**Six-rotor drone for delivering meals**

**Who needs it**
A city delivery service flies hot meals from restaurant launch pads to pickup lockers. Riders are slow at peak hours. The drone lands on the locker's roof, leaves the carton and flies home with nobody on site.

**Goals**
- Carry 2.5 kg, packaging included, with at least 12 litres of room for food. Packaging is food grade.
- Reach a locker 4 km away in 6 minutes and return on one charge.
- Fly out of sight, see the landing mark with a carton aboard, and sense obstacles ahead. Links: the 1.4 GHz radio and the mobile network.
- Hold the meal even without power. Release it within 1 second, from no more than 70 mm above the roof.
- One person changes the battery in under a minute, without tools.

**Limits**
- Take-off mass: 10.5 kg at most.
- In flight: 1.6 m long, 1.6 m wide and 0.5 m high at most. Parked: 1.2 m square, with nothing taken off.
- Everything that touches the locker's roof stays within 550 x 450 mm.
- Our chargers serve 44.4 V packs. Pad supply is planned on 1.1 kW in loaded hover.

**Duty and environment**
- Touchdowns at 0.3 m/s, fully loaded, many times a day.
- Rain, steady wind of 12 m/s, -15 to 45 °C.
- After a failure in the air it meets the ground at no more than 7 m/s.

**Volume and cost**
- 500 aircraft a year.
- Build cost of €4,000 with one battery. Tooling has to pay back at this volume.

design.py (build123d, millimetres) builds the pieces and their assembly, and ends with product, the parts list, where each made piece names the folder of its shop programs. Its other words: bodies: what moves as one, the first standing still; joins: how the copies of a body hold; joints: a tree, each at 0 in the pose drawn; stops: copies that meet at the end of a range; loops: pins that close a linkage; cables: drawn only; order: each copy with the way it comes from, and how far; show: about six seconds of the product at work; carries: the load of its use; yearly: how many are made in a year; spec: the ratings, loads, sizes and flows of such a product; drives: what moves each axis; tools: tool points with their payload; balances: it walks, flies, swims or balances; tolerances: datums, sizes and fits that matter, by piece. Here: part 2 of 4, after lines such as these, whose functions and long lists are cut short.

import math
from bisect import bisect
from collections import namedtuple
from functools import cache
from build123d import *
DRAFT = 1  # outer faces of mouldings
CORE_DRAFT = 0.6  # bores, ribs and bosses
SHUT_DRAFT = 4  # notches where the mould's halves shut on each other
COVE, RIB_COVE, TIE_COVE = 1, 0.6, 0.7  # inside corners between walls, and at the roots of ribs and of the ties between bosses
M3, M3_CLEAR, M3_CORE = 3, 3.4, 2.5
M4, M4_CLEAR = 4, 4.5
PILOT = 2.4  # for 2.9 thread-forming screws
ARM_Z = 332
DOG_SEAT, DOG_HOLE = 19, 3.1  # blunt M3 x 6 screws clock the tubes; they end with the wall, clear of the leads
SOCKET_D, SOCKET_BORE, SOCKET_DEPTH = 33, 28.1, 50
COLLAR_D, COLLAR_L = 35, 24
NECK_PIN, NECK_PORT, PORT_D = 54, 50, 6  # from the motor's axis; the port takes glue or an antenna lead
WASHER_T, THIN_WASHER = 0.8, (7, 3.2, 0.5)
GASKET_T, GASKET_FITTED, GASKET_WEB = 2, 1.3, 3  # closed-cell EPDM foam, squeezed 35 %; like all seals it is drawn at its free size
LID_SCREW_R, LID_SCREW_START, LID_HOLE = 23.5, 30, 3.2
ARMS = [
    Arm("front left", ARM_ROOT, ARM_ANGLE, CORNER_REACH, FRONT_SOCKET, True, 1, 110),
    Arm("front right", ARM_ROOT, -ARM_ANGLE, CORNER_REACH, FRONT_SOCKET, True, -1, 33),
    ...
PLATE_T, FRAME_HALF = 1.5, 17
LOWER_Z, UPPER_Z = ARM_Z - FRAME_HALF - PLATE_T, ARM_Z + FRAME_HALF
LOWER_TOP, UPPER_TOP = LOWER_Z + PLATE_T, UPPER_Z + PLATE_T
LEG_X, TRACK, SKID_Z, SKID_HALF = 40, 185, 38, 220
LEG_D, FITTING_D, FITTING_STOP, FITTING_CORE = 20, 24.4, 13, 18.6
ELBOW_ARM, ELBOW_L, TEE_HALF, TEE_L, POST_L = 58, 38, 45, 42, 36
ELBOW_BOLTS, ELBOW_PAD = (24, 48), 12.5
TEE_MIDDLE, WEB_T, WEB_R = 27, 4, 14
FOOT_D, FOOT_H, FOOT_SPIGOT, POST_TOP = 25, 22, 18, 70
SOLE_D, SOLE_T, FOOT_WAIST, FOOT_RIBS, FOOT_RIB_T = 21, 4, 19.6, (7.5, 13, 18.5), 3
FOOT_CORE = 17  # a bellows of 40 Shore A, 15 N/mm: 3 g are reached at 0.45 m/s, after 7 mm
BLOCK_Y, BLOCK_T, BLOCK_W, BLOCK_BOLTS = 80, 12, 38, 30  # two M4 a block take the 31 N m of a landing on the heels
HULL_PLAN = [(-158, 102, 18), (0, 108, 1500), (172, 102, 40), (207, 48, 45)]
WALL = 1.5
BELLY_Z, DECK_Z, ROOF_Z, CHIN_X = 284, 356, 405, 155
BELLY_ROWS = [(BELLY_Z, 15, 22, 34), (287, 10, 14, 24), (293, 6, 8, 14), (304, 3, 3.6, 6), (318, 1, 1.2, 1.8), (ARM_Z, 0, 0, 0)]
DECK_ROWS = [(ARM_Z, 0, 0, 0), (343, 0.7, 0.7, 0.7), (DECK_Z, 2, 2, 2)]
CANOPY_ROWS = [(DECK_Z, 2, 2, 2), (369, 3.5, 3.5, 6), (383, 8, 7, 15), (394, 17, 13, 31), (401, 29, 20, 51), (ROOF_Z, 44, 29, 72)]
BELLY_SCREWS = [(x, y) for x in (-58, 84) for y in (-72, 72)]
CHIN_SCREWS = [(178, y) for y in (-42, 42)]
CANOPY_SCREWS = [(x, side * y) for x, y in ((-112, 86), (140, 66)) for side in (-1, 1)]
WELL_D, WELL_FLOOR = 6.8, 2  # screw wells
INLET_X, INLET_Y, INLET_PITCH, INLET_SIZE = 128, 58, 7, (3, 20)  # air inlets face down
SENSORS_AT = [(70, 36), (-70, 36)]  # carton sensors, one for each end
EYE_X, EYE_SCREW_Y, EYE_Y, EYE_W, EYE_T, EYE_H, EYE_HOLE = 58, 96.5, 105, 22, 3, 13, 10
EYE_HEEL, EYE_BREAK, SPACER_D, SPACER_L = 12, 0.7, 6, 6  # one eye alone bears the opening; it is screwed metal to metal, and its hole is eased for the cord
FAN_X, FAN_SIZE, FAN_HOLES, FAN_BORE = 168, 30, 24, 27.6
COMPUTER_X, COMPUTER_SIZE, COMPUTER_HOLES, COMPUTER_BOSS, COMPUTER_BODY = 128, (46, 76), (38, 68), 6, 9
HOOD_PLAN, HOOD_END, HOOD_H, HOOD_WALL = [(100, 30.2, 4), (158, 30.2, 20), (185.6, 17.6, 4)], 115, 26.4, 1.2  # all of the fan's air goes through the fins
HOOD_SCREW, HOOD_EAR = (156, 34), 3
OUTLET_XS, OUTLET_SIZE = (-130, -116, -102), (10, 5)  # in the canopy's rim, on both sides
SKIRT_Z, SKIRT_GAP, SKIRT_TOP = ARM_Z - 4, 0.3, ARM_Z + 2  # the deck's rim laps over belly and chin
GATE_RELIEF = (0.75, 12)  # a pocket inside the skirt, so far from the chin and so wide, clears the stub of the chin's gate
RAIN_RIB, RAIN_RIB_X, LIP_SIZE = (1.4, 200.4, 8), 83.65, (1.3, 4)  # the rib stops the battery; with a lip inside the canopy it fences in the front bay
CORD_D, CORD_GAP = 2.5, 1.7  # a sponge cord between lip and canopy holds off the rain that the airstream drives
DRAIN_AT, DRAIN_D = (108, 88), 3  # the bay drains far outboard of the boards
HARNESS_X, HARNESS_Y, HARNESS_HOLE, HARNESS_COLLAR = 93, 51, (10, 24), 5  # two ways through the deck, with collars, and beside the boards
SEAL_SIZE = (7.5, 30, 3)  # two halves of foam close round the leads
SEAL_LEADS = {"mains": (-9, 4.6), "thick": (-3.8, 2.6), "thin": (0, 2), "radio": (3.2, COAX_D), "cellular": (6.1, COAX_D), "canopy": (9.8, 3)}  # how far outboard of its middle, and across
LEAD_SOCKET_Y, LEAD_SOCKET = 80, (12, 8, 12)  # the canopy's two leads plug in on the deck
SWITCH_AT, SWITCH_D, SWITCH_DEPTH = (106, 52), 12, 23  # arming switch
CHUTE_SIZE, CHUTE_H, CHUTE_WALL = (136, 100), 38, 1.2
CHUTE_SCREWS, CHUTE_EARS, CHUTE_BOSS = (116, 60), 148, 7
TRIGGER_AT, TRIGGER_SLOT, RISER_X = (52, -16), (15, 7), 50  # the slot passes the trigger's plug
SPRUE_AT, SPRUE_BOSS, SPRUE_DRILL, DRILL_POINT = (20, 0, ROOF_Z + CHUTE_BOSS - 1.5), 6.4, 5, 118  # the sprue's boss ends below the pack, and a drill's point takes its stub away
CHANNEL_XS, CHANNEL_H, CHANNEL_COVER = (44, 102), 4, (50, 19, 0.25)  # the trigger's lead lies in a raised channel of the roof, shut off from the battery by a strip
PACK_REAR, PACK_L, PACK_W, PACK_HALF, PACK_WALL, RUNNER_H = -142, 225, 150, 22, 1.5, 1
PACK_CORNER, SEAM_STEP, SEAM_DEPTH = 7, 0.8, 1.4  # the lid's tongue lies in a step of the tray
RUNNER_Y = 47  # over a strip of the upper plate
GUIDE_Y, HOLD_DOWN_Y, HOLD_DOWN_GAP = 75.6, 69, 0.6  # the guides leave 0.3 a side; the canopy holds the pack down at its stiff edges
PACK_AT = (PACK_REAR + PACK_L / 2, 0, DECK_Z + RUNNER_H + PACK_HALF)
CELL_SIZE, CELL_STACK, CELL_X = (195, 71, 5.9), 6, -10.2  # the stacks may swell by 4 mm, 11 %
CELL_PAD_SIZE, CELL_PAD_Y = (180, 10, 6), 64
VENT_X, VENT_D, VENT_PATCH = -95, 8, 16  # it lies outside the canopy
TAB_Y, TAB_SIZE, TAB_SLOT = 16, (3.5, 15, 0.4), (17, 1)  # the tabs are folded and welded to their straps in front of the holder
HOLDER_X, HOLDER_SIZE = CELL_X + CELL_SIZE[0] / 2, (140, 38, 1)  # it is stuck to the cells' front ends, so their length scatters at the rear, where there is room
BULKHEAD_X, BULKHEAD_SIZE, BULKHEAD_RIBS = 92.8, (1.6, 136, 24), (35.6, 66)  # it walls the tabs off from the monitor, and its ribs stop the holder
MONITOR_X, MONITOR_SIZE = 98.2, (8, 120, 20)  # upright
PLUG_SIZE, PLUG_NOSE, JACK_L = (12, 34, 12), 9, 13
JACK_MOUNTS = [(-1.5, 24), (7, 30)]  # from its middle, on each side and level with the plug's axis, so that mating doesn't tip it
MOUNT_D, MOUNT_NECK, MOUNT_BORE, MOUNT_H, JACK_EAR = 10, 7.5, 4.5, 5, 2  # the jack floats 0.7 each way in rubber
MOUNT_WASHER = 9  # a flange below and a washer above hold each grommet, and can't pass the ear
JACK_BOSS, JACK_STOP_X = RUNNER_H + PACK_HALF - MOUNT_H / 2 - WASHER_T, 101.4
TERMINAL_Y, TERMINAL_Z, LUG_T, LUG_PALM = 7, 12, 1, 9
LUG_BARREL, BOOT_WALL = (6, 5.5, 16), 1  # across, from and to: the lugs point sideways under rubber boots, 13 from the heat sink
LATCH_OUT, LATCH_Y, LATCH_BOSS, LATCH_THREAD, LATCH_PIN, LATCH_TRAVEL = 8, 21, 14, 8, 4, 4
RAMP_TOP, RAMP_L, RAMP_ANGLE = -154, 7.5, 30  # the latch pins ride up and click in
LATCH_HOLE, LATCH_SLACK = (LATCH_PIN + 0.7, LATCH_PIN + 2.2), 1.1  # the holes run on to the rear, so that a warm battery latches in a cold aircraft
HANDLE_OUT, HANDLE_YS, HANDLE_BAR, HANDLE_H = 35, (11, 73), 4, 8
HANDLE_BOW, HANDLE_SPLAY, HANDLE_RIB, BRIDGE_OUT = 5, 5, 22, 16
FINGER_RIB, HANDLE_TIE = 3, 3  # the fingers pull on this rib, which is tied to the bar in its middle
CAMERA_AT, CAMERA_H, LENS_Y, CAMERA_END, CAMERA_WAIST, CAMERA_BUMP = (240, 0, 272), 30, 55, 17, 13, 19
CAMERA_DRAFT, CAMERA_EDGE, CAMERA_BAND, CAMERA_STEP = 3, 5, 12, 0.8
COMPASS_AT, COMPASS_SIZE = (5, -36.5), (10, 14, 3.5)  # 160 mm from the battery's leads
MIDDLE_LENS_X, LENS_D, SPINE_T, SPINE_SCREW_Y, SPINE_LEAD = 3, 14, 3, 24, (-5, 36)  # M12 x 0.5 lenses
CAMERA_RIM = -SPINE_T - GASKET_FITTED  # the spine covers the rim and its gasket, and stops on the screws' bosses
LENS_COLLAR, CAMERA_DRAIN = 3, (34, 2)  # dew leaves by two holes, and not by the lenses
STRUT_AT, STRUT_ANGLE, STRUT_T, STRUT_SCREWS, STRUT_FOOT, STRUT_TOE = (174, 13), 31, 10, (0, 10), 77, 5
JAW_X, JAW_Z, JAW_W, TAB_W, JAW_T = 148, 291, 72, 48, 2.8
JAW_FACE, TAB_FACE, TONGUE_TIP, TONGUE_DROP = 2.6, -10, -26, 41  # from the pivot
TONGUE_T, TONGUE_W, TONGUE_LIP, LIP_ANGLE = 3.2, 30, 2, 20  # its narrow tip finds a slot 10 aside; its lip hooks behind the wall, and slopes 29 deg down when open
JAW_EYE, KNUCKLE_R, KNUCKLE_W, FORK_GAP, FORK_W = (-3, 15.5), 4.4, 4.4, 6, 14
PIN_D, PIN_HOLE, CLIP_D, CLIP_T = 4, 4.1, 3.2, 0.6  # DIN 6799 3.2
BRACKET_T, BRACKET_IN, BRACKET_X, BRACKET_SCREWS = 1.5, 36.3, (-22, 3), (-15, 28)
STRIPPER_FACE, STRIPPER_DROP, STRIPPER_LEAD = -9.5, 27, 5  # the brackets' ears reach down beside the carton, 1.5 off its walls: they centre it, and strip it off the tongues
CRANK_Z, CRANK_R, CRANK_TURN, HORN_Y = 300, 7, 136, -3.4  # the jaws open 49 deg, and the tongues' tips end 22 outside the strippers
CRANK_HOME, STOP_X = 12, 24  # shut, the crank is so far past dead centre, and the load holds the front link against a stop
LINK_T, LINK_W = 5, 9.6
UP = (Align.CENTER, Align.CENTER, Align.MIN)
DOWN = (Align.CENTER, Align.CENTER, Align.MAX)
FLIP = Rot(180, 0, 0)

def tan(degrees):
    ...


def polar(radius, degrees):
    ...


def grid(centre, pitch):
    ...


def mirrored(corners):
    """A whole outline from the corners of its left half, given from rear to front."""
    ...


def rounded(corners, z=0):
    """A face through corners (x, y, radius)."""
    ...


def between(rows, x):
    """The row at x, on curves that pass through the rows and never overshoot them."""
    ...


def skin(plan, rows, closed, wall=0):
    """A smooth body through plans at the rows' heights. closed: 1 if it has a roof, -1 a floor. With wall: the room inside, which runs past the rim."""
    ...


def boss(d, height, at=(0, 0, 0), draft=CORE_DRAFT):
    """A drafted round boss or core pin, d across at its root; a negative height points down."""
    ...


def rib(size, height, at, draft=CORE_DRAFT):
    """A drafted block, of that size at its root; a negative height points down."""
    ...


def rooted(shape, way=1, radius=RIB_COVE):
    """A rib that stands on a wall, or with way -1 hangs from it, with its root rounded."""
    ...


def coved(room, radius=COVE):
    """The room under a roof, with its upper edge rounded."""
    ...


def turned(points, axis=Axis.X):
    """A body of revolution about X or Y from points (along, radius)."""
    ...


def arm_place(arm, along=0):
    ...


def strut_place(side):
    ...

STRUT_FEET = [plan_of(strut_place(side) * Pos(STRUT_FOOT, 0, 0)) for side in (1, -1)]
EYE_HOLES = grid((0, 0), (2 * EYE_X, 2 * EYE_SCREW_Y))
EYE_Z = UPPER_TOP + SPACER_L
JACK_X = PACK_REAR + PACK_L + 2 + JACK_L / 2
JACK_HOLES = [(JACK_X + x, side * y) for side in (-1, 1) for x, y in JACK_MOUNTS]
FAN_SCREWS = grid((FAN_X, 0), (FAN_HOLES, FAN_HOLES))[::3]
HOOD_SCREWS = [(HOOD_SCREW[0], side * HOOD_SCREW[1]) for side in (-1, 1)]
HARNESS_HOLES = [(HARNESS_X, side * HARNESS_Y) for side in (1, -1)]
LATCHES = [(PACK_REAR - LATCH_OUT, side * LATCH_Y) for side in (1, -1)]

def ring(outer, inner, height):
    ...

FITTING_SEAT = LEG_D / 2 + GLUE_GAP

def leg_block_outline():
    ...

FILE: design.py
@cache
def make_leg_block():
    with BuildPart() as block:
        extrude(leg_block_outline(), BLOCK_T / 2, both=True)
        Cylinder(FITTING_SEAT, BLOCK_T, mode=Mode.SUBTRACT)
        chamfer(block.edges().filter_by(GeomType.CIRCLE).group_by(SortBy.RADIUS)[-1], 0.3)
        with GridLocations(BLOCK_BOLTS, 0, 2, 1):
            Cylinder(M4_CLEAR / 2, 2 * FRAME_HALF, rotation=(90, 0, 0), mode=Mode.SUBTRACT)
    return block.part


def sleeve(start, end, axis):
    return turned([(start, 0), (start, FITTING_D / 2), (end, FITTING_D / 2), (end, 0)], axis)


def tube_core(length, axis, bored=False):
    """A seat with its lead-in and its stop, and a thinner core on to the fitting's middle. One that is to be bored is moulded small."""
    draft = (length - FITTING_STOP) * tan(CORE_DRAFT)
    seat = FITTING_SEAT - bored * (draft + 0.02)
    return turned([(0, 0), (0, FITTING_CORE / 2 - 0.3), (FITTING_STOP, FITTING_CORE / 2), (FITTING_STOP, seat), (length - 0.8, seat + draft), (length, seat + draft + 0.4), (length, 0)], axis)


def crotch_web(end):
    """Blends a sleeve along that end of x into one along +y."""
    near, far = FITTING_D / 2 - 0.5, FITTING_D / 2 - 0.5 + WEB_R
    with BuildPart() as web:
        with BuildSketch():
            with Locations((end * far / 2, far / 2)):
                Rectangle(far, far)
            with Locations((end * far, far)):
                Circle(far - near, mode=Mode.SUBTRACT)
        extrude(amount=WEB_T / 2, both=True)
    return web.part


def elbow_cores():
    return tube_core(ELBOW_ARM, Axis.X, bored=True).fuse(Solid.make_sphere(FITTING_CORE / 2 - 0.3, Plane.YZ, angle2=0)), tube_core(ELBOW_L, Axis.Y)


@cache
def elbow_moulding():
    """The cross tube comes from +x, the leg from +y."""
    collar = FITTING_D / 2 + 0.8
    with BuildPart() as elbow:
        add([sleeve(0, ELBOW_ARM, Axis.X), sleeve(0, ELBOW_L, Axis.Y), crotch_web(1)])
        add(turned([(ELBOW_L - 9, 0), (ELBOW_L - 9, collar - 1), (ELBOW_L - 8, collar), (ELBOW_L, collar), (ELBOW_L, 0)], Axis.Y))
        Sphere(FITTING_D / 2 + 0.6)
        add([boss(8, way * 3, (x, 0, way * (ELBOW_PAD - 3)), 3) for x in ELBOW_BOLTS for way in (1, -1)])
        add(elbow_cores(), mode=Mode.SUBTRACT)
    return elbow.part


@cache
def make_elbow():
    with BuildPart() as elbow:
        add(elbow_moulding())
        with BuildSketch(Plane.YZ.offset(FITTING_STOP)):
            Circle(FITTING_SEAT)
        extrude(amount=ELBOW_ARM, mode=Mode.SUBTRACT)
        with Locations(*[(x, 0) for x in ELBOW_BOLTS]):
            Cylinder(DOG_HOLE / 2, 2 * ELBOW_PAD, mode=Mode.SUBTRACT)
    return elbow.part


def tee_cores():
    mouth = FITTING_SEAT + TEE_HALF * tan(CORE_DRAFT)
    return [*(turned([(0, 0), (0, FITTING_SEAT), (end * (TEE_HALF - 0.8), mouth), (end * TEE_HALF, mouth + 0.4), (end * TEE_HALF, 0)]) for end in (1, -1)), tube_core(TEE_L, Axis.Y)]


@cache
def make_tee():
    with BuildPart() as tee:
        add(turned([(-TEE_HALF, 0), (-TEE_HALF, FITTING_D / 2), (-14, TEE_MIDDLE / 2), (14, TEE_MIDDLE / 2), (TEE_HALF, FITTING_D / 2), (TEE_HALF, 0)]))
        add(turned([(0, 0), (0, TEE_MIDDLE / 2 - 0.2), (14, TEE_MIDDLE / 2 - 0.2), (TEE_L, FITTING_D / 2), (TEE_L, 0)], Axis.Y))
        add([crotch_web(end) for end in (1, -1)])
        add(tee_cores(), mode=Mode.SUBTRACT)
    return tee.part


def post_cores():
    low, high = FOOT_H - SKID_Z, POST_TOP - SKID_Z - 3
    return Rot(-90, 0, 0) * coved(boss(2 * FITTING_SEAT + 0.8, high - low, (0, 0, low))), tube_core(POST_L, Axis.X)


@cache
def make_post():
    """It stands along y; the skid comes from +x."""
    low, high, r = FOOT_H - SKID_Z, POST_TOP - SKID_Z, FOOT_D / 2
    with BuildPart() as post:
        add(turned([(low, 0), (low, r), (high - 2, r), (high - 0.6, r - 1.5), (high, 0)], Axis.Y))
        add(sleeve(0, POST_L, Axis.X))
        add(post_cores(), mode=Mode.SUBTRACT)
    return post.part


def foot_core():
    return boss(FOOT_CORE, SOLE_T - FOOT_H - FOOT_SPIGOT, (0, 0, FOOT_H + FOOT_SPIGOT))


@cache
def make_foot():
    spigot = FITTING_SEAT + 0.4
    with BuildPart() as foot:
        Cylinder(SOLE_D / 2, SOLE_T, align=UP)
        fillet(foot.edges().filter_by(GeomType.CIRCLE), 1)
        Cylinder(FOOT_WAIST / 2, FOOT_H, align=UP)
        with BuildSketch(Plane.XZ):
            with Locations(*[(FOOT_D / 4 + 2, z) for z in FOOT_RIBS]):
                SlotOverall(FOOT_D / 2 - 4, FOOT_RIB_T)
        revolve()
        with Locations((0, 0, FOOT_H)):
            Cylinder(FOOT_D / 2, 1, align=DOWN)
        add(boss(2 * spigot, FOOT_SPIGOT, (0, 0, FOOT_H)))
        chamfer(foot.edges().group_by(Axis.Z)[-1], 0.6)
        add(foot_core(), mode=Mode.SUBTRACT)
    return foot.part


# ---- Hull

def hull_plan(rear, side, nose, z):
    moves = [(rear, side), (0, side), (-0.85 * nose, side), (-nose, side / 2)]
    return rounded(mirrored([(x + dx, y - dy, r) for (x, y, r), (dx, dy) in zip(HULL_PLAN, moves)]), z)


@cache
def belly_body(wall=0):
    return skin(hull_plan, BELLY_ROWS, -1, wall)


@cache
def deck_body(wall=0):
    return skin(hull_plan, DECK_ROWS, 1, wall)


@cache
def canopy_body(wall=0):
    return skin(hull_plan, CANOPY_ROWS, 1, wall)


def arm_ports():
    """Where sockets and cross tube pass the seam."""
    clear, wide = SOCKET_D / 2 + 0.4, COLLAR_D / 2 + 0.6
    ports = [arm_place(arm, arm.socket.mouth) * turned([(-arm.socket.mouth + arm.socket.rows[1] - 12, 0), (-arm.socket.mouth + arm.socket.rows[1] - 12, clear), (-COLLAR_L - 2, clear), (-COLLAR_L, wide), (COLLAR_L, wide), (COLLAR_L, 0)]) for arm in ARMS]
    return ports + [Solid.make_cylinder(LEG_D / 2 + 0.4, 40, Plane((LEG_X, side * 95, ARM_Z), z_dir=(0, side, 0))) for side in (1, -1)]


def skirt_room():
    """Inside the deck's skirt, and its notches under the ports."""
    low = SKIRT_Z - 1
    wide, narrow = (d + 2 * (ARM_Z - low) * tan(SHUT_DRAFT) for d in (COLLAR_D + 1.4, LEG_D + 1))
    room = Solid.make_loft([hull_plan(*[inset] * 3, z).outer_wire() for inset, z in ((-SKIRT_GAP - 0.1, low), (-SKIRT_GAP, ARM_Z))], ruled=True)
    notches = [arm_place(arm) * rib((arm.socket.mouth, wide), ARM_Z - low, (arm.socket.mouth / 2 + 30, 0, low - ARM_Z), SHUT_DRAFT) for arm in ARMS]
    return [room, *notches, rib((narrow, 2 * TRACK), ARM_Z - low, (LEG_X, 0, low), SHUT_DRAFT)]


def wells(places, bottom, top):
    """Screw wells, open at top."""
    return [boss(WELL_D + abs(top - bottom) * 2 * tan(CORE_DRAFT), bottom - top, (x, y, top)) for x, y in places]


def well_walls(places, bottom, top, wall):
    return [boss(WELL_D + 2 * wall + abs(top - bottom) * 2 * tan(CORE_DRAFT), bottom - top, (x, y, top)) for x, y in places]


def belly_openings():
    """Windows that open downward: the jaws' and the struts'."""
    low = BELLY_Z - 1
    jaws = [rib((58, 2 * BRACKET_IN + 16), JAW_Z + 19 - low, (end * (JAW_X - 5), 0, low), 2) for end in (1, -1)]
    struts = [strut_place(side) * rib((66, STRUT_T + 9), LOWER_Z - low + 1, (22, 0, low - LOWER_Z), 2) for side in (1, -1)]
    return jaws + struts


@cache
def underside():
    screws = BELLY_SCREWS + CHIN_SCREWS
    with BuildPart() as shell:
        add(belly_body())
        add(belly_body(WALL), mode=Mode.SUBTRACT)
        add([well & belly_body(WALL / 2) for well in well_walls(screws, LOWER_Z, BELLY_Z, WALL)])
        add(wells(screws, LOWER_Z - WELL_FLOOR, BELLY_Z - 1) + belly_openings() + arm_ports(), mode=Mode.SUBTRACT)
        with Locations(*[(x, y, LOWER_Z) for x, y in screws]):
            Cylinder(M3_CLEAR / 2, 3 * WELL_FLOOR, mode=Mode.SUBTRACT)
        with BuildSketch(Plane.XY.offset(BELLY_Z - 1)):
            with Locations((INLET_X, -INLET_Y), (INLET_X, INLET_Y)):
                with GridLocations(INLET_PITCH, 0, 4, 1):
                    SlotOverall(*INLET_SIZE[::-1], rotation=90)
            with Locations(*SENSORS_AT):
                Circle(3)
        extrude(amount=WALL + 2, mode=Mode.SUBTRACT)
    return shell.part


@cache
def make_belly():
    with BuildPart() as belly:
        add(underside())
        split(bisect_by=Plane.YZ.offset(CHIN_X - 0.15), keep=Keep.BOTTOM)
    return belly.part


@cache
def make_chin():
    with BuildPart() as chin:
        add(underside())
        split(bisect_by=Plane.YZ.offset(CHIN_X + 0.15), keep=Keep.TOP)
    return chin.part


@cache
def make_carton_sensor():
    with BuildPart() as sensor:
        Box(20, 14, 6, align=UP)
        Cylinder(2.8, WALL, align=DOWN)
    return sensor.part


DECK_BOSSES = [*((x, y, 8) for x, y in CANOPY_SCREWS), *((x, y, COMPUTER_BOSS) for x, y in grid((COMPUTER_X, 0), COMPUTER_HOLES)), *((x, y, JACK_BOSS) for x, y in JACK_HOLES)]


def latch_ramp(y):
    """A rib on the rear wall, and the cut that slopes its top."""
    foot = RAMP_TOP - RAMP_L
    slope = [(RAMP_TOP, DECK_Z), (foot - 1, DECK_Z - (RAMP_L + 1) * tan(RAMP_ANGLE)), (foot - 1, DECK_Z + 1), (RAMP_TOP, DECK_Z + 1)]
    cut = Solid.extrude(Face(Wire.make_polygon([(x, y - 3, z) for x, z in slope])), (0, 6, 0))
    return rib((6.6, 2.7), DECK_Z - SKIRT_Z, (foot + 2.9, y, SKIRT_Z)) - deck_body(WALL / 2) - skirt_room()[0], cut


def bay_plan(inset, start=RAIN_RIB_X):
    """The front bay on the deck, so far inside the canopy's wall at the cord's height."""
    wall = hull_plan(*(stand + WALL for stand in between(CANOPY_ROWS, DECK_Z + CORD_D / 2)), DECK_Z)
    return Face(wall.outer_wire().offset_2d(-inset)).split(Plane.YZ.offset(start))


def jack_ribs(side):
    """They tie the jack's bosses to each other, to the rain rib and to the computer's boss."""
    rear, front = (Vector(JACK_X + x, side * y) for x, y in JACK_MOUNTS)
    computer = Vector(COMPUTER_X - COMPUTER_HOLES[0] / 2, side * COMPUTER_HOLES[1] / 2)
    runs = [(rear, front, JACK_BOSS - 1), (Vector(RAIN_RIB_X, rear.Y), rear, RAIN_RIB[2] - 0.5), (front, computer, COMPUTER_BOSS - 0.5)]
    return [Plane((a + b) / 2 + Vector(0, 0, DECK_Z), x_dir=b - a, z_dir=(0, 0, 1)).location * rooted(rib(((b - a).length, 1.35), height, (0, 0, 0)), radius=TIE_COVE) for a, b, height in runs]


def gate_relief():
    return rib((2 * GATE_RELIEF[0], GATE_RELIEF[1]), ARM_Z + GATE_RELIEF[0] - SKIRT_Z, (HULL_PLAN[-1][0], 0, SKIRT_Z))


def deck_ribs():
    under, guide_l = DECK_Z - WALL, PACK_L - 50
    with BuildSketch(Plane.XY.offset(DECK_Z)) as collars:
        with Locations(*HARNESS_HOLES):
            RectangleRounded(HARNESS_HOLE[0] + 2.8, HARNESS_HOLE[1] + 2.8, 4.4)
    standing = [rib((1.2, COMPUTER_HOLES[1] - 8), COMPUTER_BOSS - 0.2, (COMPUTER_X + COMPUTER_SIZE[0] / 2 - 0.9, 0, DECK_Z)),  # no air passes under the computer
                rib(RAIN_RIB[:2], RAIN_RIB[2], (RAIN_RIB_X, 0, DECK_Z)),
                extrude(bay_plan(CORD_GAP) - bay_plan(CORD_GAP + LIP_SIZE[0]), LIP_SIZE[1], dir=(0, 0, 1), taper=DRAFT, mode=Mode.PRIVATE).solid(),
                *extrude(collars.sketch, HARNESS_COLLAR, taper=CORE_DRAFT, mode=Mode.PRIVATE).solids()]
    hanging = [rib((EYE_W, 1.4), UPPER_TOP - under, (x, y - math.copysign(EYE_HEEL - 1.2, y), under)) for x, y in EYE_HOLES]  # under the eyes' heels
    for side in (-1, 1):  # the battery's guides with their lead-ins, and the ribs that take its weight and the jack's to the frame
        standing += [rib((guide_l, 1.3), 7, (PACK_AT[0] + 15, side * GUIDE_Y, DECK_Z)),
                     Location((PACK_AT[0] + 15.5 - guide_l / 2, side * (GUIDE_Y + 0.05), DECK_Z), (0, 0, -side * 12)) * rib((16, 1.2), 6.5, (-8, 0, 0))]
        hanging += [rib((PACK_L - 10, 1.2), UPPER_TOP - under, (PACK_AT[0], side * RUNNER_Y, under)), rib((44, 1.2), UPPER_TOP - under, (JACK_X + 10, side * JACK_MOUNTS[1][1], under))]
    return [*(rooted(shape) for shape in standing), *(rooted(shape, -1) for shape in hanging)]


@cache
def make_deck():
    under = DECK_Z - WALL
    with BuildPart() as deck:
        add(deck_body())
        add(Solid.make_loft([hull_plan(*[inset] * 3, z).outer_wire() for inset, z in ((-SKIRT_GAP - WALL, SKIRT_Z), (0.15 - SKIRT_GAP - WALL, SKIRT_TOP), (0.6, SKIRT_TOP + 2))], ruled=True))
        add([coved(deck_body(WALL)), *skirt_room(), *arm_ports()], mode=Mode.SUBTRACT)
        add(gate_relief(), mode=Mode.SUBTRACT)
        add([boss(d, UPPER_TOP - under, (x, y, under)) for d, places in ((SPACER_D + 3, EYE_HOLES), (6.2, FAN_SCREWS + HOOD_SCREWS)) for x, y in places])
        add([rib((EYE_W, EYE_HEEL + 5), EYE_Z - DECK_Z, (x, y - math.copysign(EYE_HEEL / 2 - 2.5, y), DECK_Z), 10) for x, y in EYE_HOLES])  # a pad under each eye
        for x, y in LATCHES:
            ramp, slope = latch_ramp(y)
            add([rib((11, 9), UPPER_TOP - under, (x, y, under)), ramp])
            add(slope, mode=Mode.SUBTRACT)
        add(boss(5.4, JACK_BOSS, (JACK_STOP_X, 0, DECK_Z)))  # ends the jack's float toward the heat sink, and takes the sprue
        add([rib((PACK_L - 10, 2), RUNNER_H, (PACK_AT[0], side * RUNNER_Y, DECK_Z), 10) for side in (-1, 1)])  # the battery's runners
        add(deck_ribs())
        add([boss(6, height, (x, y, DECK_Z)) for x, y, height in DECK_BOSSES])
        add(jack_ribs(-1) + jack_ribs(1))
        add([boss(PILOT + 0.1, UPPER_TOP - DECK_Z - height, (x, y, DECK_Z + height)) for x, y, height in DECK_BOSSES + [(x, y, 0) for x, y in FAN_SCREWS + HOOD_SCREWS]], mode=Mode.SUBTRACT)
        with BuildSketch(Plane.XY.offset(UPPER_TOP)):
            with Locations(*[(x - LATCH_SLACK / 2, y) for x, y in LATCHES]):
                RectangleRounded(LATCH_HOLE[0] + LATCH_SLACK, LATCH_HOLE[1], LATCH_HOLE[0] / 2)  # wider than the battery's side play
            with Locations((FAN_X, 0)):
                Circle(FAN_BORE / 2 - 0.3)
            with Locations(*[(DRAIN_AT[0], side * DRAIN_AT[1]) for side in (-1, 1)]):
                Circle(DRAIN_D / 2)
        extrude(amount=DECK_Z - UPPER_TOP, mode=Mode.SUBTRACT)
        with BuildSketch(Plane.XY.offset(DECK_Z + HARNESS_COLLAR)):
            with Locations(*HARNESS_HOLES):
                RectangleRounded(*HARNESS_HOLE, 3)
        extrude(amount=-HARNESS_COLLAR - WALL, taper=CORE_DRAFT, mode=Mode.SUBTRACT)
        add([boss(SPACER_D + 0.3, -SPACER_L, (x, y, EYE_Z)) for x, y in EYE_HOLES], mode=Mode.SUBTRACT)
    return deck.part


@cache
def make_canopy_seal():
    start = RAIN_RIB_X + RAIN_RIB[0] / 2 + 0.1
    path = Wire([edge for edge in bay_plan(CORD_GAP - CORD_D / 2, start).edges() if edge.center().X > start + 1]).moved(Pos(0, 0, CORD_D / 2))
    with BuildPart() as cord:
        with BuildSketch(Plane(path @ 0, z_dir=path % 0)):
            Circle(CORD_D / 2)
        sweep(path=path)
    return cord.part


def channel_body(wall=0):
    """The roof's channel; with wall, the room in it."""
    start, end = CHANNEL_XS
    size = (end - start + 2 * (WALL - wall), TRIGGER_SLOT[1] + 0.6 + 2 * (WALL - wall))
    return rib(size, CHANNEL_H, ((start + end) / 2, TRIGGER_AT[1], ROOF_Z - wall), 3)


def canopy_notches():
    """Open toward the deck: the battery's mouth, the eyes' feet and the air's outlets."""
    mouth = rib((70, PACK_W + 3.4), ROOF_Z - DECK_Z + 2, (-143, 0, DECK_Z - 1), DRAFT)
    feet = [rib((EYE_W + 1.2, 16), EYE_T + 2.6, (x, math.copysign(EYE_Y, y), DECK_Z - 1), 3) for x, y in EYE_HOLES]
    return [mouth, *feet, *(rib((OUTLET_SIZE[0], 12), OUTLET_SIZE[1] + 1, (x, side * 101, DECK_Z - 1), 3) for x in OUTLET_XS for side in (-1, 1))]

CHUTE_BOSSES = [*grid((0, 0), CHUTE_SCREWS), (-CHUTE_EARS / 2, 0), (CHUTE_EARS / 2, 0)]
CANOPY_SEAT = DECK_Z + 8


@cache
def make_canopy():
    under = ROOF_Z - WALL
    with BuildPart() as canopy:
        add(canopy_body())
        add(canopy_body(WALL), mode=Mode.SUBTRACT)
        add([well & canopy_body(WALL / 2) for well in well_walls(CANOPY_SCREWS, CANOPY_SEAT, ROOF_Z, WALL)])
        add([rib((180, 1.1), PACK_AT[2] + PACK_HALF + HOLD_DOWN_GAP - under, (-10, side * HOLD_DOWN_Y, under)) for side in (-1, 1)])  # hold the battery down
        add([boss(6, CHUTE_BOSS, (x, y, ROOF_Z)) for x, y in CHUTE_BOSSES])
        add(boss(SPRUE_BOSS, SPRUE_AT[2] - ROOF_Z, (*SPRUE_AT[:2], ROOF_Z), 2))
        with Locations(SPRUE_AT):
            Cone(0, SPRUE_DRILL / 2, SPRUE_DRILL / 2 / tan(DRILL_POINT / 2), align=DOWN, mode=Mode.SUBTRACT)
        add(wells(CANOPY_SCREWS, CANOPY_SEAT + WELL_FLOOR, ROOF_Z + 1) + canopy_notches(), mode=Mode.SUBTRACT)
        with Locations(*[(x, y, CANOPY_SEAT) for x, y in CANOPY_SCREWS]):
            Cylinder(M3_CLEAR / 2, 3 * WELL_FLOOR, mode=Mode.SUBTRACT)
        with Locations(*[(x, y, under) for x, y in CHUTE_BOSSES]):
            Cylinder(PILOT / 2, 10, align=UP, mode=Mode.SUBTRACT)
        with Locations((*SWITCH_AT, ROOF_Z)):
            Cylinder(SWITCH_D / 2 + 0.1, 3 * WALL, mode=Mode.SUBTRACT)
        add(channel_body())
        add(channel_body(WALL), mode=Mode.SUBTRACT)
        with BuildSketch(Plane.XY.offset(under + CHANNEL_H)):  # up here no rain reaches the trigger's slot
            with Locations(TRIGGER_AT):
                SlotOverall(*TRIGGER_SLOT)
        extrude(amount=WALL, mode=Mode.SUBTRACT)
    return canopy.part


@cache
def make_channel_cover():
    with BuildPart() as strip:
        Box(*CHANNEL_COVER, align=DOWN)
    return strip.part


@cache
def make_parachute_eye():
    """Its screw is the origin; the eye stands at +y."""
    reach = EYE_Y - EYE_SCREW_Y
    with BuildPart() as eye:
        with BuildSketch(Plane.YZ):
            add(rounded([(-EYE_HEEL, 0, 0), (reach + EYE_T, 0, 2 * EYE_T), (reach + EYE_T, EYE_H + EYE_W / 2, 0), (reach, EYE_H + EYE_W / 2, 0), (reach, EYE_T, EYE_T), (-EYE_HEEL, EYE_T, 0)]))
        extrude(amount=EYE_W / 2, both=True)
        with BuildSketch(Plane.XZ):
            with Locations((0, EYE_H)):
                Circle(EYE_W / 2)
                Rectangle(EYE_W, EYE_H, align=(Align.CENTER, Align.MAX))
            with Locations((0, EYE_H + 2)):
                Circle(EYE_HOLE / 2, mode=Mode.SUBTRACT)
        extrude(amount=EYE_W, both=True, mode=Mode.INTERSECT)
        chamfer(eye.edges().filter_by(GeomType.CIRCLE).filter_by(lambda edge: abs(2 * edge.radius - EYE_HOLE) < 0.01), EYE_BREAK)
        Cylinder(M3_CLEAR / 2, 3 * EYE_T, mode=Mode.SUBTRACT)
    return eye.part


@cache
def make_eye_spacer():
    return ring(SPACER_D, LID_HOLE, SPACER_L)


def tub(size, height, corner, edge, draft, wall=0):
    """A drafted, round-edged block that rises from z = 0; with wall, the room inside it."""
    with BuildPart() as block:
        with BuildSketch():
            RectangleRounded(size[0] - 2 * wall, size[1] - 2 * wall, corner - wall)
        extrude(amount=height - wall, taper=draft)
        fillet(block.edges().group_by(Axis.Z)[-1], edge - wall)
    return block.part


def chute_body(wall=0):
    return tub(CHUTE_SIZE, CHUTE_H, 9, 3, 2, wall)


def chute_notches():
    """For the four risers, under the two ears, and for the roof's channel."""
    channel = rib((10, TRIGGER_SLOT[1] + 2 * WALL + 1.4), CHANNEL_H + 0.4, (CHUTE_SIZE[0] / 2, TRIGGER_AT[1], 0), 3)
    return [*(rib((6, 6), 5, (x, y, 0), 3) for x, y in grid((0, 0), (2 * RISER_X, CHUTE_SIZE[1]))), *(rib((20, 10), CHUTE_BOSS, (x, y, 0), 3) for x, y in CHUTE_BOSSES[4:]), channel]


@cache
def make_parachute_cover():
    with BuildPart() as cover:
        add(chute_body())
        with BuildSketch(Plane.XY.offset(CHUTE_BOSS)):
            SlotCenterToCenter(CHUTE_EARS, 9)
        extrude(amount=CHUTE_WALL)
        add([chute_body(CHUTE_WALL), *chute_notches()], mode=Mode.SUBTRACT)
        with BuildSketch(Plane.XY.offset(CHUTE_BOSS)):  # the ears are forks, which the ejector tears from under the screws at some 110 N
            with GridLocations(CHUTE_EARS + 8, 0, 2, 1):
                SlotCenterToCenter(8, M3_CLEAR)
        extrude(amount=CHUTE_WALL, mode=Mode.SUBTRACT)
    return cover.part


@cache
def make_parachute():
    with BuildPart() as pack:
        with BuildSketch():
            RectangleRounded(CHUTE_SIZE[0] - 8, CHUTE_SIZE[1] - 8, 7)
        extrude(amount=CHUTE_H - CHUTE_BOSS - 2, taper=2)
        fillet(pack.edges().group_by(Axis.Z)[-1], 4)
        with Locations(*CHUTE_BOSSES[:4]):
            Cylinder(M3_CLEAR / 2, 4, mode=Mode.SUBTRACT)
            with Locations((0, 0, 2)):
                Box(14, 10, CHUTE_H, align=UP, mode=Mode.SUBTRACT)
    return pack.part


@cache
def make_computer():
    with BuildPart() as computer:
        Box(*COMPUTER_SIZE, 2, align=UP)
        Box(COMPUTER_SIZE[0], COMPUTER_HOLES[1] - 10, COMPUTER_BODY, align=UP)
        with GridLocations(0, 5, 1, 12):
            Box(COMPUTER_SIZE[0], 1.2, 19, align=UP)  # fins
        with GridLocations(*COMPUTER_HOLES, 2, 2):
            Cylinder(M3_CLEAR / 2, 4, mode=Mode.SUBTRACT)
    return computer.part


def hood_body(wall=0):
    with BuildPart() as body:
        extrude(offset(rounded(mirrored(HOOD_PLAN)), -wall, mode=Mode.PRIVATE) if wall else rounded(mirrored(HOOD_PLAN)), HOOD_H - wall, dir=(0, 0, 1), taper=DRAFT)
        fillet(body.edges().group_by(Axis.Z)[-1], 2 - wall)
    return body.part


def hood_notches():
    """Open toward the deck: the rear end, the computer's sides and the fan's lead."""
    high = COMPUTER_BOSS + COMPUTER_BODY + 0.1
    rear, front = HOOD_END + HOOD_H * tan(SHUT_DRAFT), COMPUTER_X + COMPUTER_SIZE[0] / 2 + 0.25 + high * tan(SHUT_DRAFT)
    return [rib(size, height, (x, y, 0), SHUT_DRAFT) for size, height, x, y in (((40, 70), HOOD_H + 1, rear - 20, 0), ((60, 68), high, front - 30, 0), ((2.6, 16), 5.5, FAN_X + 4, -24))]


@cache
def make_air_hood():  # it stands on the deck
    with BuildPart() as hood:
        add(hood_body())
        with BuildSketch():
            with Locations((HOOD_SCREW[0], 0)):
                SlotCenterToCenter(2 * HOOD_SCREW[1], 9, rotation=90)
            with Locations(*HOOD_SCREWS):
                Circle(M3_CLEAR / 2, mode=Mode.SUBTRACT)
        extrude(amount=HOOD_EAR)
        add([hood_body(HOOD_WALL), *hood_notches()], mode=Mode.SUBTRACT)
    return hood.part


@cache
def make_harness_seal():  # one half; the leads stand on its edge along y
    with BuildPart() as seal:
        with BuildSketch():
            Rectangle(*SEAL_SIZE[:2], align=(Align.MIN, Align.CENTER))
            for y, d in SEAL_LEADS.values():
                with Locations((0, y)):
                    Circle(d / 2, mode=Mode.SUBTRACT)
        extrude(amount=SEAL_SIZE[2])
    return seal.part


@cache
def make_lead_socket():
    with BuildPart() as socket_:
        Box(*LEAD_SOCKET, align=UP)
    return socket_.part


@cache
def make_fan_frame():
    with BuildPart() as frame:
        with BuildSketch():
            RectangleRounded(FAN_SIZE, FAN_SIZE, 2.5)
            Circle(FAN_BORE / 2, mode=Mode.SUBTRACT)
            with GridLocations(FAN_HOLES, FAN_HOLES, 2, 2):
                Circle(1.6, mode=Mode.SUBTRACT)
        extrude(amount=10)
        Cylinder(8, 2, align=UP)
        Cylinder(1.5, 7, align=UP)
        with PolarLocations(11, 3):
            Box(7, 3, 2, align=UP)
    return frame.part


@cache
def make_fan_rotor():
    with BuildPart() as rotor:
        with Locations((0, 0, 6)):
            Cylinder(8, 7)
            with PolarLocations(10, 7):
                Box(5.6, 7.5, 0.7, rotation=(40, 0, 0))
        Cylinder(1.54, 7.05, align=UP, mode=Mode.SUBTRACT)
    return rotor.part


@cache
def make_arming_switch():
    with BuildPart() as switch:
        Cylinder(SWITCH_D / 2, SWITCH_DEPTH - 5, align=DOWN)
        Cylinder(SWITCH_D / 2 + 1, 1.5, align=UP)
        Cylinder(4.5, 1.8, align=UP)
        with Locations((-2.5, 0), (2.5, 0)):
            Box(0.5, 2, SWITCH_DEPTH, align=DOWN)  # tabs
    return switch.part


@cache
def make_switch_nut():
    return nut(14, 3, SWITCH_D)


# ---- Battery; the middle of the seam is the origin

PACK_FLOOR = PACK_WALL - PACK_HALF
STACK_Y = CELL_SIZE[1] / 2 + 0.1


def pack_body(wall=0):
    return tub((PACK_L, PACK_W), PACK_HALF, PACK_CORNER, 4, DRAFT, wall)


def pack_plan(inset):
    with BuildSketch() as plan:
        RectangleRounded(PACK_L - 2 * inset, PACK_W - 2 * inset, PACK_CORNER - inset)
    return plan.sketch


def plug_notch(way):
    deep = PLUG_SIZE[2] / 2 + 0.05
    return rib((6, PLUG_SIZE[1] + 0.1 + 2 * deep * tan(SHUT_DRAFT)), way * deep, (PACK_L / 2, 0, 0), SHUT_DRAFT)


@cache
def make_battery_lid():
    with BuildPart() as lid:
        add(pack_body())
        add(pack_body(PACK_WALL), mode=Mode.SUBTRACT)
        extrude(pack_plan(SEAM_STEP + 0.05) - pack_plan(PACK_WALL), 0.1 - SEAM_DEPTH)
        add([plug_notch(1), plug_notch(-1)], mode=Mode.SUBTRACT)
        with Locations((VENT_X, 0, PACK_HALF)):
            Hole(VENT_D / 2, 2 * PACK_WALL)
    return lid.part


@cache
def make_vent_patch():
    with BuildPart() as patch:
        Cylinder(VENT_PATCH / 2, 0.3, align=UP)
    return patch.part


@cache
def make_cell_pad():
    with BuildPart() as pad:
        Box(*CELL_PAD_SIZE, align=UP)
    return pad.part


@cache
def tray_moulding():
    rear, (inner, outer), stop = -PACK_L / 2, HANDLE_YS, HOLDER_X + HOLDER_SIZE[2] + 0.1
    with BuildPart() as tray:
        add(FLIP * pack_body())
        for side in (-1, 1):
            loop = [[(rear + 6, side * (inner + inset), 0), (rear - HANDLE_OUT + HANDLE_BOW + inset, side * (inner + inset), 8 - inset), (rear - HANDLE_OUT + inset, side * (inner + outer) / 2, 70 - inset),
                     (rear - HANDLE_OUT + HANDLE_BOW + inset, side * (outer + HANDLE_SPLAY - inset), 8 - inset), (rear + 6, side * (outer - inset), 0)] for inset in (0, 0.2, HANDLE_BAR, HANDLE_BAR - 0.2)]
            outside, inside = (Solid.make_loft([rounded(top).outer_wire(), rounded(low, -HANDLE_H).outer_wire()], ruled=True) for top, low in (loop[:2], loop[2:]))
            add(outside - inside)
            add(rib((FINGER_RIB, outer - inner - 1), -HANDLE_H, (rear - HANDLE_RIB, side * (inner + outer + 2) / 2, 0)))
            add(rib((HANDLE_OUT - HANDLE_RIB - HANDLE_BAR / 2, HANDLE_TIE), -HANDLE_H, (rear - (HANDLE_OUT + HANDLE_RIB - HANDLE_BAR / 2) / 2, side * (inner + outer + 2) / 2, 0)))
            add(boss(LATCH_BOSS, 1 - PACK_HALF, (rear - LATCH_OUT, side * LATCH_Y, 0)))
            add(rib((8, 3.6), 1 - PACK_HALF, (rear, side * LATCH_Y, 0)))  # webs take latch and handle to the floor
            add([rib((10, 1.8), 2 - PACK_HALF, (rear - 1, side * y, 0)) for y in (inner + HANDLE_BAR / 2, outer - HANDLE_BAR / 2)])
            add(boss(LATCH_THREAD - 1.3, -PACK_HALF, (rear - LATCH_OUT, side * LATCH_Y, 0)), mode=Mode.SUBTRACT)
        add(rib((3, 2 * inner + 2), 2 - HANDLE_H, (rear - BRIDGE_OUT, 0, 0)))
        add([FLIP * pack_body(PACK_WALL), plug_notch(-1)], mode=Mode.SUBTRACT)
        extrude(pack_plan(SEAM_STEP), -SEAM_DEPTH, mode=Mode.SUBTRACT)
        add(rooted(rib(BULKHEAD_SIZE[:2], BULKHEAD_SIZE[2], (BULKHEAD_X, 0, PACK_FLOOR))))
        add([rib((BULKHEAD_X - stop, 1.4), BULKHEAD_SIZE[2] - 6, ((BULKHEAD_X + stop) / 2, side * y, PACK_FLOOR)) for y in BULKHEAD_RIBS for side in (-1, 1)])
    return tray.part


@cache
def make_battery_tray():
    with BuildPart() as tray:
        add(tray_moulding())
        with Locations(*[(-PACK_L / 2 - LATCH_OUT, side * LATCH_Y) for side in (-1, 1)]):
            Cylinder(LATCH_THREAD / 2, PACK_HALF, align=DOWN, mode=Mode.SUBTRACT)
    return tray.part


@cache
def make_cell():
    with BuildPart() as cell:
        Box(*CELL_SIZE, align=UP)
        chamfer(cell.edges().filter_by(Axis.X), 1.5)
        with Locations(*[((CELL_SIZE[0] + TAB_SIZE[0]) / 2, side * TAB_Y, CELL_SIZE[2] / 2) for side in (-1, 1)]):
            Box(*TAB_SIZE)
    return cell.part


@cache
def make_tab_holder():  # its lower edge lies along x
    with BuildPart() as holder:
        with BuildSketch():
            with Locations((0, HOLDER_SIZE[1] / 2)):
                RectangleRounded(*HOLDER_SIZE[:2], 3)
            with Locations(*[(side * STACK_Y, CELL_STACK * CELL_SIZE[2] / 2) for side in (-1, 1)]):
                with GridLocations(2 * TAB_Y, CELL_SIZE[2], 2, CELL_STACK):
                    SlotOverall(*TAB_SLOT, mode=Mode.SUBTRACT)
        extrude(amount=HOLDER_SIZE[2])
    return holder.part


@cache
def make_battery_monitor():
    with BuildPart() as monitor:
        Box(*MONITOR_SIZE, align=UP)
    return monitor.part


@cache
def make_battery_plug():
    with BuildPart() as plug:
        with Locations((2 - PLUG_SIZE[0] / 2, 0, 0)):
            Box(*PLUG_SIZE)
        with Locations((-PACK_WALL - 1.2, 0, 0), (1, 0, 0)):
            Box(2, PLUG_SIZE[1] + 6, PLUG_SIZE[2] + 6)  # the case's wall lies between two flanges
        with BuildSketch(Plane.YZ.offset(2)):
            Trapezoid(PLUG_SIZE[1] - 6, PLUG_SIZE[2] - 4, 75)  # keyed nose
        extrude(amount=PLUG_NOSE)
    return plug.part


@cache
def make_battery_jack():
    with BuildPart() as jack:
        Box(JACK_L, PLUG_SIZE[1] + 2, PLUG_SIZE[2] + 2)
        with BuildSketch():
            (x, y), rim = JACK_MOUNTS[1], MOUNT_D / 2 + 0.3
            add(rounded(mirrored([(-JACK_L / 2, y + rim, rim), (x + rim, y + rim, rim), (x + rim, y - 2 * rim, 2), (JACK_L / 2, PLUG_SIZE[1] / 2, 0)])))
            with Locations(*[(x - JACK_X, y) for x, y in JACK_HOLES]):
                Circle(MOUNT_NECK / 2, mode=Mode.SUBTRACT)
        extrude(amount=JACK_EAR / 2, both=True)
        Box(JACK_L, 2 * TERMINAL_Y + 10, TERMINAL_Z, align=UP)
        Box(JACK_L, 2, TERMINAL_Z + 4, align=UP)  # a wall between the terminals
        with Locations((0, -TERMINAL_Y, TERMINAL_Z), (0, TERMINAL_Y, TERMINAL_Z)):
            Cylinder(M4 / 2, 6.5, align=DOWN, mode=Mode.SUBTRACT)
        with BuildSketch(Plane.YZ.offset(-JACK_L / 2)):
            Trapezoid(PLUG_SIZE[1] - 5.4, PLUG_SIZE[2] - 3.6, 75)
        extrude(amount=PLUG_NOSE + 0.5, mode=Mode.SUBTRACT)
        with BuildSketch(Plane.YZ.offset(-JACK_L / 2)):  # a funnel leads the plug in
            Trapezoid(PLUG_SIZE[1] - 2.4, PLUG_SIZE[2] - 1.2, 75)
        extrude(amount=1.5, taper=45, mode=Mode.SUBTRACT)
    return jack.part


@cache
def make_jack_mount():
    with BuildPart() as mount:
        Cylinder(MOUNT_D / 2, MOUNT_H, align=UP)
        with Locations((0, 0, (MOUNT_H - JACK_EAR) / 2)):
            add(ring(2 * MOUNT_D, MOUNT_NECK + 0.04, JACK_EAR), mode=Mode.SUBTRACT)
        Hole(MOUNT_BORE / 2)
    return mount.part


@cache
def make_jack_sleeve():
    with BuildPart() as sleeve_:
        Cylinder(MOUNT_WASHER / 2, WASHER_T, align=UP)
        Cylinder(MOUNT_BORE / 2 + 0.02, WASHER_T + MOUNT_H, align=UP)
        Hole(LID_HOLE / 2)
    return sleeve_.part


@cache
def make_jack_washer():
    return ring(MOUNT_WASHER, LID_HOLE, WASHER_T)


@cache
def make_cable_lug():  # its screw is the origin, and its barrel points to +x
    d, start, end = LUG_BARREL
    with BuildPart() as lug:
        with BuildSketch():
            Circle(LUG_PALM / 2)
            Rectangle(start + 1, d, align=(Align.MIN, Align.CENTER))
            Circle(M4_CLEAR / 2, mode=Mode.SUBTRACT)
        extrude(amount=LUG_T)
        with BuildSketch(Plane.YZ.offset(start)):
            with Locations((0, d / 2)):
                Circle(d / 2)
        extrude(amount=end - start)
    return lug.part


@cache
def make_terminal_boot():  # it slides along the lead and over the screw, up to the wall between the terminals
    d, start, end = LUG_BARREL
    room, wall = (LUG_PALM + 0.4, d + 0.3), 1 - TERMINAL_Y
    with BuildPart() as boot:
        with BuildSketch(Plane.YZ.offset(wall)):
            Rectangle(room[0] + 2 * BOOT_WALL, room[1] + BOOT_WALL, align=(Align.CENTER, Align.MIN))
        extrude(amount=start + 2 * BOOT_WALL - wall)
        fillet(boot.edges().filter_by(Axis.X).group_by(Axis.Z)[-1], 1.5)
        with BuildSketch(Plane.YZ.offset(wall)):
            Rectangle(*room, align=(Align.CENTER, Align.MIN))
        extrude(amount=start + BOOT_WALL - wall, mode=Mode.SUBTRACT)
        with BuildSketch(Plane.YZ.offset(start + BOOT_WALL)):
            with Locations((0, d / 2)):
                Circle(d / 2 + BOOT_WALL)
        extrude(amount=end + 1 - start)
        with Locations(Location((end, 0, d / 2), (0, 90, 0))):
            Cylinder(d / 2 - 0.02, 2 * (end - start), mode=Mode.SUBTRACT)
    return boot.part


@cache
def make_latch_body():
    with BuildPart() as body:
        Cylinder(LATCH_THREAD / 2, PACK_HALF - 1, align=DOWN)
        with BuildSketch():
            RegularPolygon(5, 6, major_radius=False)
        extrude(amount=4)
        Cylinder(LATCH_PIN / 2 + 0.03, 3 * PACK_HALF, mode=Mode.SUBTRACT)
    return body.part


@cache
def make_latch_pin():
    with BuildPart() as pin:
        with Locations((0, 0, 4)):
            Cylinder(LATCH_PIN / 2, 4 + PACK_HALF + RUNNER_H + LATCH_TRAVEL - 0.6, align=DOWN)
            Cylinder(4.5, 7, align=UP)
        with Locations((0, 0, 11)):
            Cylinder(LATCH_BOSS / 2, 4, align=UP)
        fillet(pin.edges().group_by(Axis.Z)[-1], 1.5)
        chamfer(pin.edges().group_by(Axis.Z)[0], 0.4)
    return pin.part


# ---- Camera bar; the middle of its top is the origin

def camera_plan(inset):
    with BuildSketch() as plan:
        with Locations((0, -LENS_Y), (0, LENS_Y)):
            Circle(CAMERA_END - inset)
        Rectangle(2 * (CAMERA_WAIST - inset), 2 * LENS_Y)
        with Locations((CAMERA_BUMP - 13, 0)):
            Circle(13 - inset)
        fillet([v for v in plan.vertices() if abs(abs(v.X) - CAMERA_WAIST + inset) < 0.01], 5 + inset)
    return plan.face()


@cache
def camera_body(wall=0):
    with BuildPart() as body:
        extrude(camera_plan(wall), CAMERA_H - wall, taper=CAMERA_DRAFT)
        fillet(body.edges().group_by(Axis.Z)[-1], CAMERA_EDGE - wall)
        mirror(about=Plane.XY, mode=Mode.REPLACE)
    return body.part


LENSES = [(0, -LENS_Y), (MIDDLE_LENS_X, 0), (0, LENS_Y)]
SPINE_SCREWS = [(0, side * SPINE_SCREW_Y) for side in (-1, 1)]
SPINE_TAPS = [(x - CAMERA_AT[0], y) for x, y in STRUT_FEET]
SPINE_PORTS = [(SPINE_LEAD[0], side * SPINE_LEAD[1]) for side in (1, -1)]


@cache
def make_camera_housing():
    floor = WALL - CAMERA_H
    with BuildPart() as housing:
        add(camera_body())
        with Locations(FLIP):
            add(extrude(camera_plan(-CAMERA_STEP), CAMERA_BAND, taper=CAMERA_DRAFT, mode=Mode.PRIVATE))
        add(camera_body(WALL), mode=Mode.SUBTRACT)
        split(bisect_by=Plane.XY.offset(CAMERA_RIM), keep=Keep.BOTTOM)
        add([boss(6.2, -SPINE_T - floor, (x, y, floor)) for x, y in SPINE_SCREWS] + [boss(LENS_D + 2.8, LENS_COLLAR, (x, y, floor)) for x, y in LENSES])
        add([boss(PILOT + 0.1, -22, (x, y, -SPINE_T)) for x, y in SPINE_SCREWS], mode=Mode.SUBTRACT)
        add([boss(LENS_D + 0.5, -LENS_COLLAR - WALL, (x, y, floor + LENS_COLLAR)) for x, y in LENSES], mode=Mode.SUBTRACT)
        with Locations(*[(0, side * CAMERA_DRAIN[0], floor) for side in (-1, 1)]):
            Cylinder(CAMERA_DRAIN[1] / 2, 3 * WALL, mode=Mode.SUBTRACT)
    return housing.part


@cache
def make_camera_gasket():
    with BuildPart() as gasket:
        with BuildSketch():
            add(camera_plan(-CAMERA_STEP))
            add(camera_plan(GASKET_WEB + 0.1 - CAMERA_STEP), mode=Mode.SUBTRACT)
        extrude(amount=GASKET_T)
    return gasket.part


@cache
def make_camera_spine():
    with BuildPart() as spine:
        with BuildSketch():
            add(camera_plan(-CAMERA_STEP))
            with Locations(*SPINE_SCREWS):
                Circle(M3_CLEAR / 2, mode=Mode.SUBTRACT)
            with Locations(*SPINE_TAPS):
                Circle(M3 / 2, mode=Mode.SUBTRACT)
            with Locations(*SPINE_PORTS):
                Circle(PORT_D / 2, mode=Mode.SUBTRACT)
        extrude(amount=SPINE_T)
    return spine.part


@cache
def make_camera():
    with BuildPart() as camera:
        Box(18, 18, 9, align=DOWN)
        Cylinder(LENS_D / 2, CAMERA_H - SPINE_T, align=DOWN)
        Box(12, 12, 0.8, align=DOWN, mode=Mode.SUBTRACT)  # it is bonded by the rim of its back
        with Locations((0, 0, SPINE_T - CAMERA_H)):
            Cylinder(LENS_D / 2 - 1.5, 0.8, align=UP, mode=Mode.SUBTRACT)  # the glass lies back
    return camera.part


@cache
def make_compass():
    with BuildPart() as compass:
        Box(*COMPASS_SIZE, align=DOWN)
    return compass.part


STRUT_DROP, STRUT_HEAD = LOWER_Z - CAMERA_AT[2], 12
STRUT_WINDOW = ((29, -13.5), (52, -30), 7)


def strut_outline():
    return rounded([(-5, 0, 1), (-5, -STRUT_HEAD, 2), (15, -STRUT_HEAD, 8), (STRUT_FOOT - 20, -STRUT_DROP, 4), (STRUT_FOOT + 6, -STRUT_DROP, 1), (STRUT_FOOT + 6, STRUT_TOE - STRUT_DROP, 1),
                    (STRUT_FOOT - 5, STRUT_TOE - STRUT_DROP, 4), (24, 0, 8)])


@cache
def make_camera_strut():
    """Its side lies in the xy plane: x along it, y up to the frame."""
    (x0, y0), (x1, y1), wide = STRUT_WINDOW
    with BuildPart() as strut:
        with BuildSketch():
            add(strut_outline())
            SlotCenterPoint(((x0 + x1) / 2, (y0 + y1) / 2), (x1, y1), wide, mode=Mode.SUBTRACT)
        extrude(amount=STRUT_T / 2, both=True)
        with Locations(*[Location((x, 0, 0), (-90, 0, 0)) for x in STRUT_SCREWS]):
            Hole(M3_CLEAR / 2, STRUT_HEAD + 1)
        with Locations(Location((STRUT_FOOT, STRUT_TOE - STRUT_DROP, 0), (-90, 0, 0))):
            Hole(M3_CLEAR / 2, STRUT_TOE + 1)
    return strut.part


# ---- Grip

def jaw_line(out):
    """The jaw's plate from top to bottom, so far out from its inner face."""
    return [(JAW_FACE + out, 17), (JAW_FACE + out, -9), (TAB_FACE + out + 0.3, -30), (TAB_FACE + out, -TONGUE_DROP - TONGUE_T - 0.3)]


def tongue_top():
    """From the tip over the lip to the tab."""
    crest, land = TONGUE_LIP - TONGUE_DROP, TONGUE_TIP + 2
    return [(TONGUE_TIP, crest), (land, crest), (land + TONGUE_LIP / tan(LIP_ANGLE), -TONGUE_DROP), (TAB_FACE + 1, -TONGUE_DROP)]


def tongue():
    low = -TONGUE_DROP - TONGUE_T
    with BuildPart() as piece:
        with BuildSketch(Plane.XZ):
            Polygon((TAB_FACE + 1, low - 0.2), *tongue_top()[::-1], (TONGUE_TIP, low + TONGUE_LIP), (TONGUE_TIP + 6, low), align=None)
        extrude(amount=TAB_W / 2, both=True)
        with BuildSketch():
            add(rounded(mirrored([(TONGUE_TIP, TONGUE_W / 2, 0), (TAB_FACE - 4, TAB_W / 2 - 0.6, 0), (TAB_FACE + 1, TAB_W / 2 - 0.5, 0)])))
        extrude(amount=2 * TONGUE_DROP, both=True, mode=Mode.INTERSECT)
    return piece.part


@cache
def jaw_moulding():
    """The pivot is the y axis; +x points away from the carton."""
    root = JAW_FACE + 1

    def cheek(y, wide, x, z, low, high):
        reach = root - x + KNUCKLE_R
        side = [(root, low, 0), (root, high, 0), (x - KNUCKLE_R, z + KNUCKLE_R, KNUCKLE_R - 0.4), (x - KNUCKLE_R, z - KNUCKLE_R, KNUCKLE_R - 0.4)]
        plan = Wire.make_polygon([(root, y - wide / 2), (root, y + wide / 2), (root - reach, y + wide / 2 - 0.12), (root - reach, y - wide / 2 + 0.12)])
        return Solid.extrude(Plane.XZ.offset(-JAW_W) * rounded(side), (0, -2 * JAW_W, 0)) & Solid.extrude(Pos(0, 0, -30) * Face(plan), (0, 0, 60))

    with BuildPart() as jaw:
        with BuildSketch(Plane.XZ):
            Polygon(*jaw_line(0), *jaw_line(JAW_T)[::-1], align=None)
        extrude(amount=JAW_W / 2, both=True)
        with BuildSketch(Plane.YZ):
            add(rounded([(side * y, z, r) for side in (1, -1) for y, z, r in [(TAB_W / 2, -60, 0), (TAB_W / 2, -27, 2), (JAW_W / 2 - 1, -23, 3), (JAW_W / 2, -9, 0), (JAW_W / 2, 13, 3), (12, 13, 0), (9, 17, 0)][::side]]))
        extrude(amount=30, both=True, mode=Mode.INTERSECT)
        add(tongue())
        for side in (-1, 1):
            add(cheek(side * (JAW_W - KNUCKLE_W - 0.2) / 2, KNUCKLE_W, 0, 0, -8, 8))
            add(cheek(side * (FORK_GAP + FORK_W) / 4, (FORK_W - FORK_GAP) / 2, *JAW_EYE, 4, JAW_EYE[1] + KNUCKLE_R + 0.3))
    return jaw.part


@cache
def make_jaw():
    with BuildPart() as jaw:
        add(jaw_moulding())
        Cylinder(PIN_HOLE / 2, JAW_W, rotation=(90, 0, 0), mode=Mode.SUBTRACT)
        with Locations((JAW_EYE[0], 0, JAW_EYE[1])):
            Cylinder(PIN_HOLE / 2, JAW_W, rotation=(90, 0, 0), mode=Mode.SUBTRACT)
    return jaw.part


BRACKET_DROP = LOWER_Z - JAW_Z
BRACKET_OUT = BRACKET_IN + BRACKET_T


def bracket_ear(top):
    """Seen from the side: from that height down past the pivot, to the stripper's lead-in."""
    stripper = [(STRIPPER_FACE, 0, 4), (STRIPPER_FACE, STRIPPER_LEAD - STRIPPER_DROP, 6), (STRIPPER_FACE + STRIPPER_LEAD, -STRIPPER_DROP, 2), (1, -STRIPPER_DROP, 2)]
    return rounded([(BRACKET_X[0], top, 0), (BRACKET_X[0], BRACKET_DROP - 9, 3), *stripper, (5, -5, 4), (5, 6, 4), (BRACKET_X[1], BRACKET_DROP - 9, 4), (BRACKET_X[1], top, 0)])


@cache
def make_jaw_bracket():
    under, low = BRACKET_DROP - BRACKET_T, -STRIPPER_DROP - 1
    with BuildPart() as bracket:
        with BuildSketch(Plane.YZ):
            add(rounded([(-BRACKET_OUT, low, 0), (-BRACKET_IN, low, 0), (-BRACKET_IN, under, BRACKET_T), (BRACKET_IN, under, BRACKET_T), (BRACKET_IN, low, 0), (BRACKET_OUT, low, 0),
                         (BRACKET_OUT, BRACKET_DROP, 2 * BRACKET_T), (-BRACKET_OUT, BRACKET_DROP, 2 * BRACKET_T)]))
        extrude(amount=30, both=True)
        with BuildSketch(Plane.XZ):
            add(bracket_ear(BRACKET_DROP + 1))
            Circle(PIN_HOLE / 2, mode=Mode.SUBTRACT)
        extrude(amount=JAW_W, both=True, mode=Mode.INTERSECT)
        with Locations(*[(BRACKET_SCREWS[0], side * BRACKET_SCREWS[1], BRACKET_DROP) for side in (-1, 1)]):
            Cylinder(M3_CLEAR / 2, 4 * BRACKET_T, mode=Mode.SUBTRACT)
    return bracket.part


JAW_PIN_GRIP, LINK_PIN_GRIP = 2 * BRACKET_OUT + 0.6, FORK_W + 0.3
PIN_TIP, PIN_CHAMFER, CLIP_GROOVE = 2.2, 0.4, CLIP_T + 0.05


def pin(grip):
    """Drawn bar with a clip groove at each end; its middle is the origin."""
    with BuildPart() as piece:
        Cylinder(PIN_D / 2, grip + 2 * PIN_TIP)
        chamfer(piece.edges().filter_by(GeomType.CIRCLE), PIN_CHAMFER)
        with Locations((0, 0, grip / 2), (0, 0, -grip / 2 - CLIP_GROOVE)):
            add(ring(2 * PIN_D, CLIP_D, CLIP_GROOVE), mode=Mode.SUBTRACT)
    return piece.part


@cache
def make_jaw_pin():
    return pin(JAW_PIN_GRIP)


@cache
def make_link_pin():
    return pin(LINK_PIN_GRIP)


@cache
def make_clip():
    with BuildPart() as clip:
        with BuildSketch():
            Circle(3.5)
            Circle(CLIP_D / 2, mode=Mode.SUBTRACT)
            Rectangle(4, CLIP_D - 0.5, align=(Align.MIN, Align.CENTER), mode=Mode.SUBTRACT)
        extrude(amount=CLIP_T)
    return clip.part


def link_ends(end):
    """The crank's pin and the jaw's, as far out and as high."""
    return Vector(*polar(CRANK_R, end * CRANK_HOME)) + Vector(0, CRANK_Z), Vector(JAW_X + JAW_EYE[0], JAW_Z + JAW_EYE[1])


LINK_L = round(sum((eye - crank).length for crank, eye in map(link_ends, (1, -1))) / 2, 1)


@cache
def make_link():
    with BuildPart() as link:
        with BuildSketch():
            SlotCenterPoint((LINK_L / 2, 0), (LINK_L, 0), LINK_W)
            with Locations((0, 0), (LINK_L, 0)):
                Circle(PIN_HOLE / 2, mode=Mode.SUBTRACT)
        extrude(amount=LINK_T)
    return link.part


@cache
def make_grip_stop():
    return ring(SPACER_D, M3, SPACER_L)
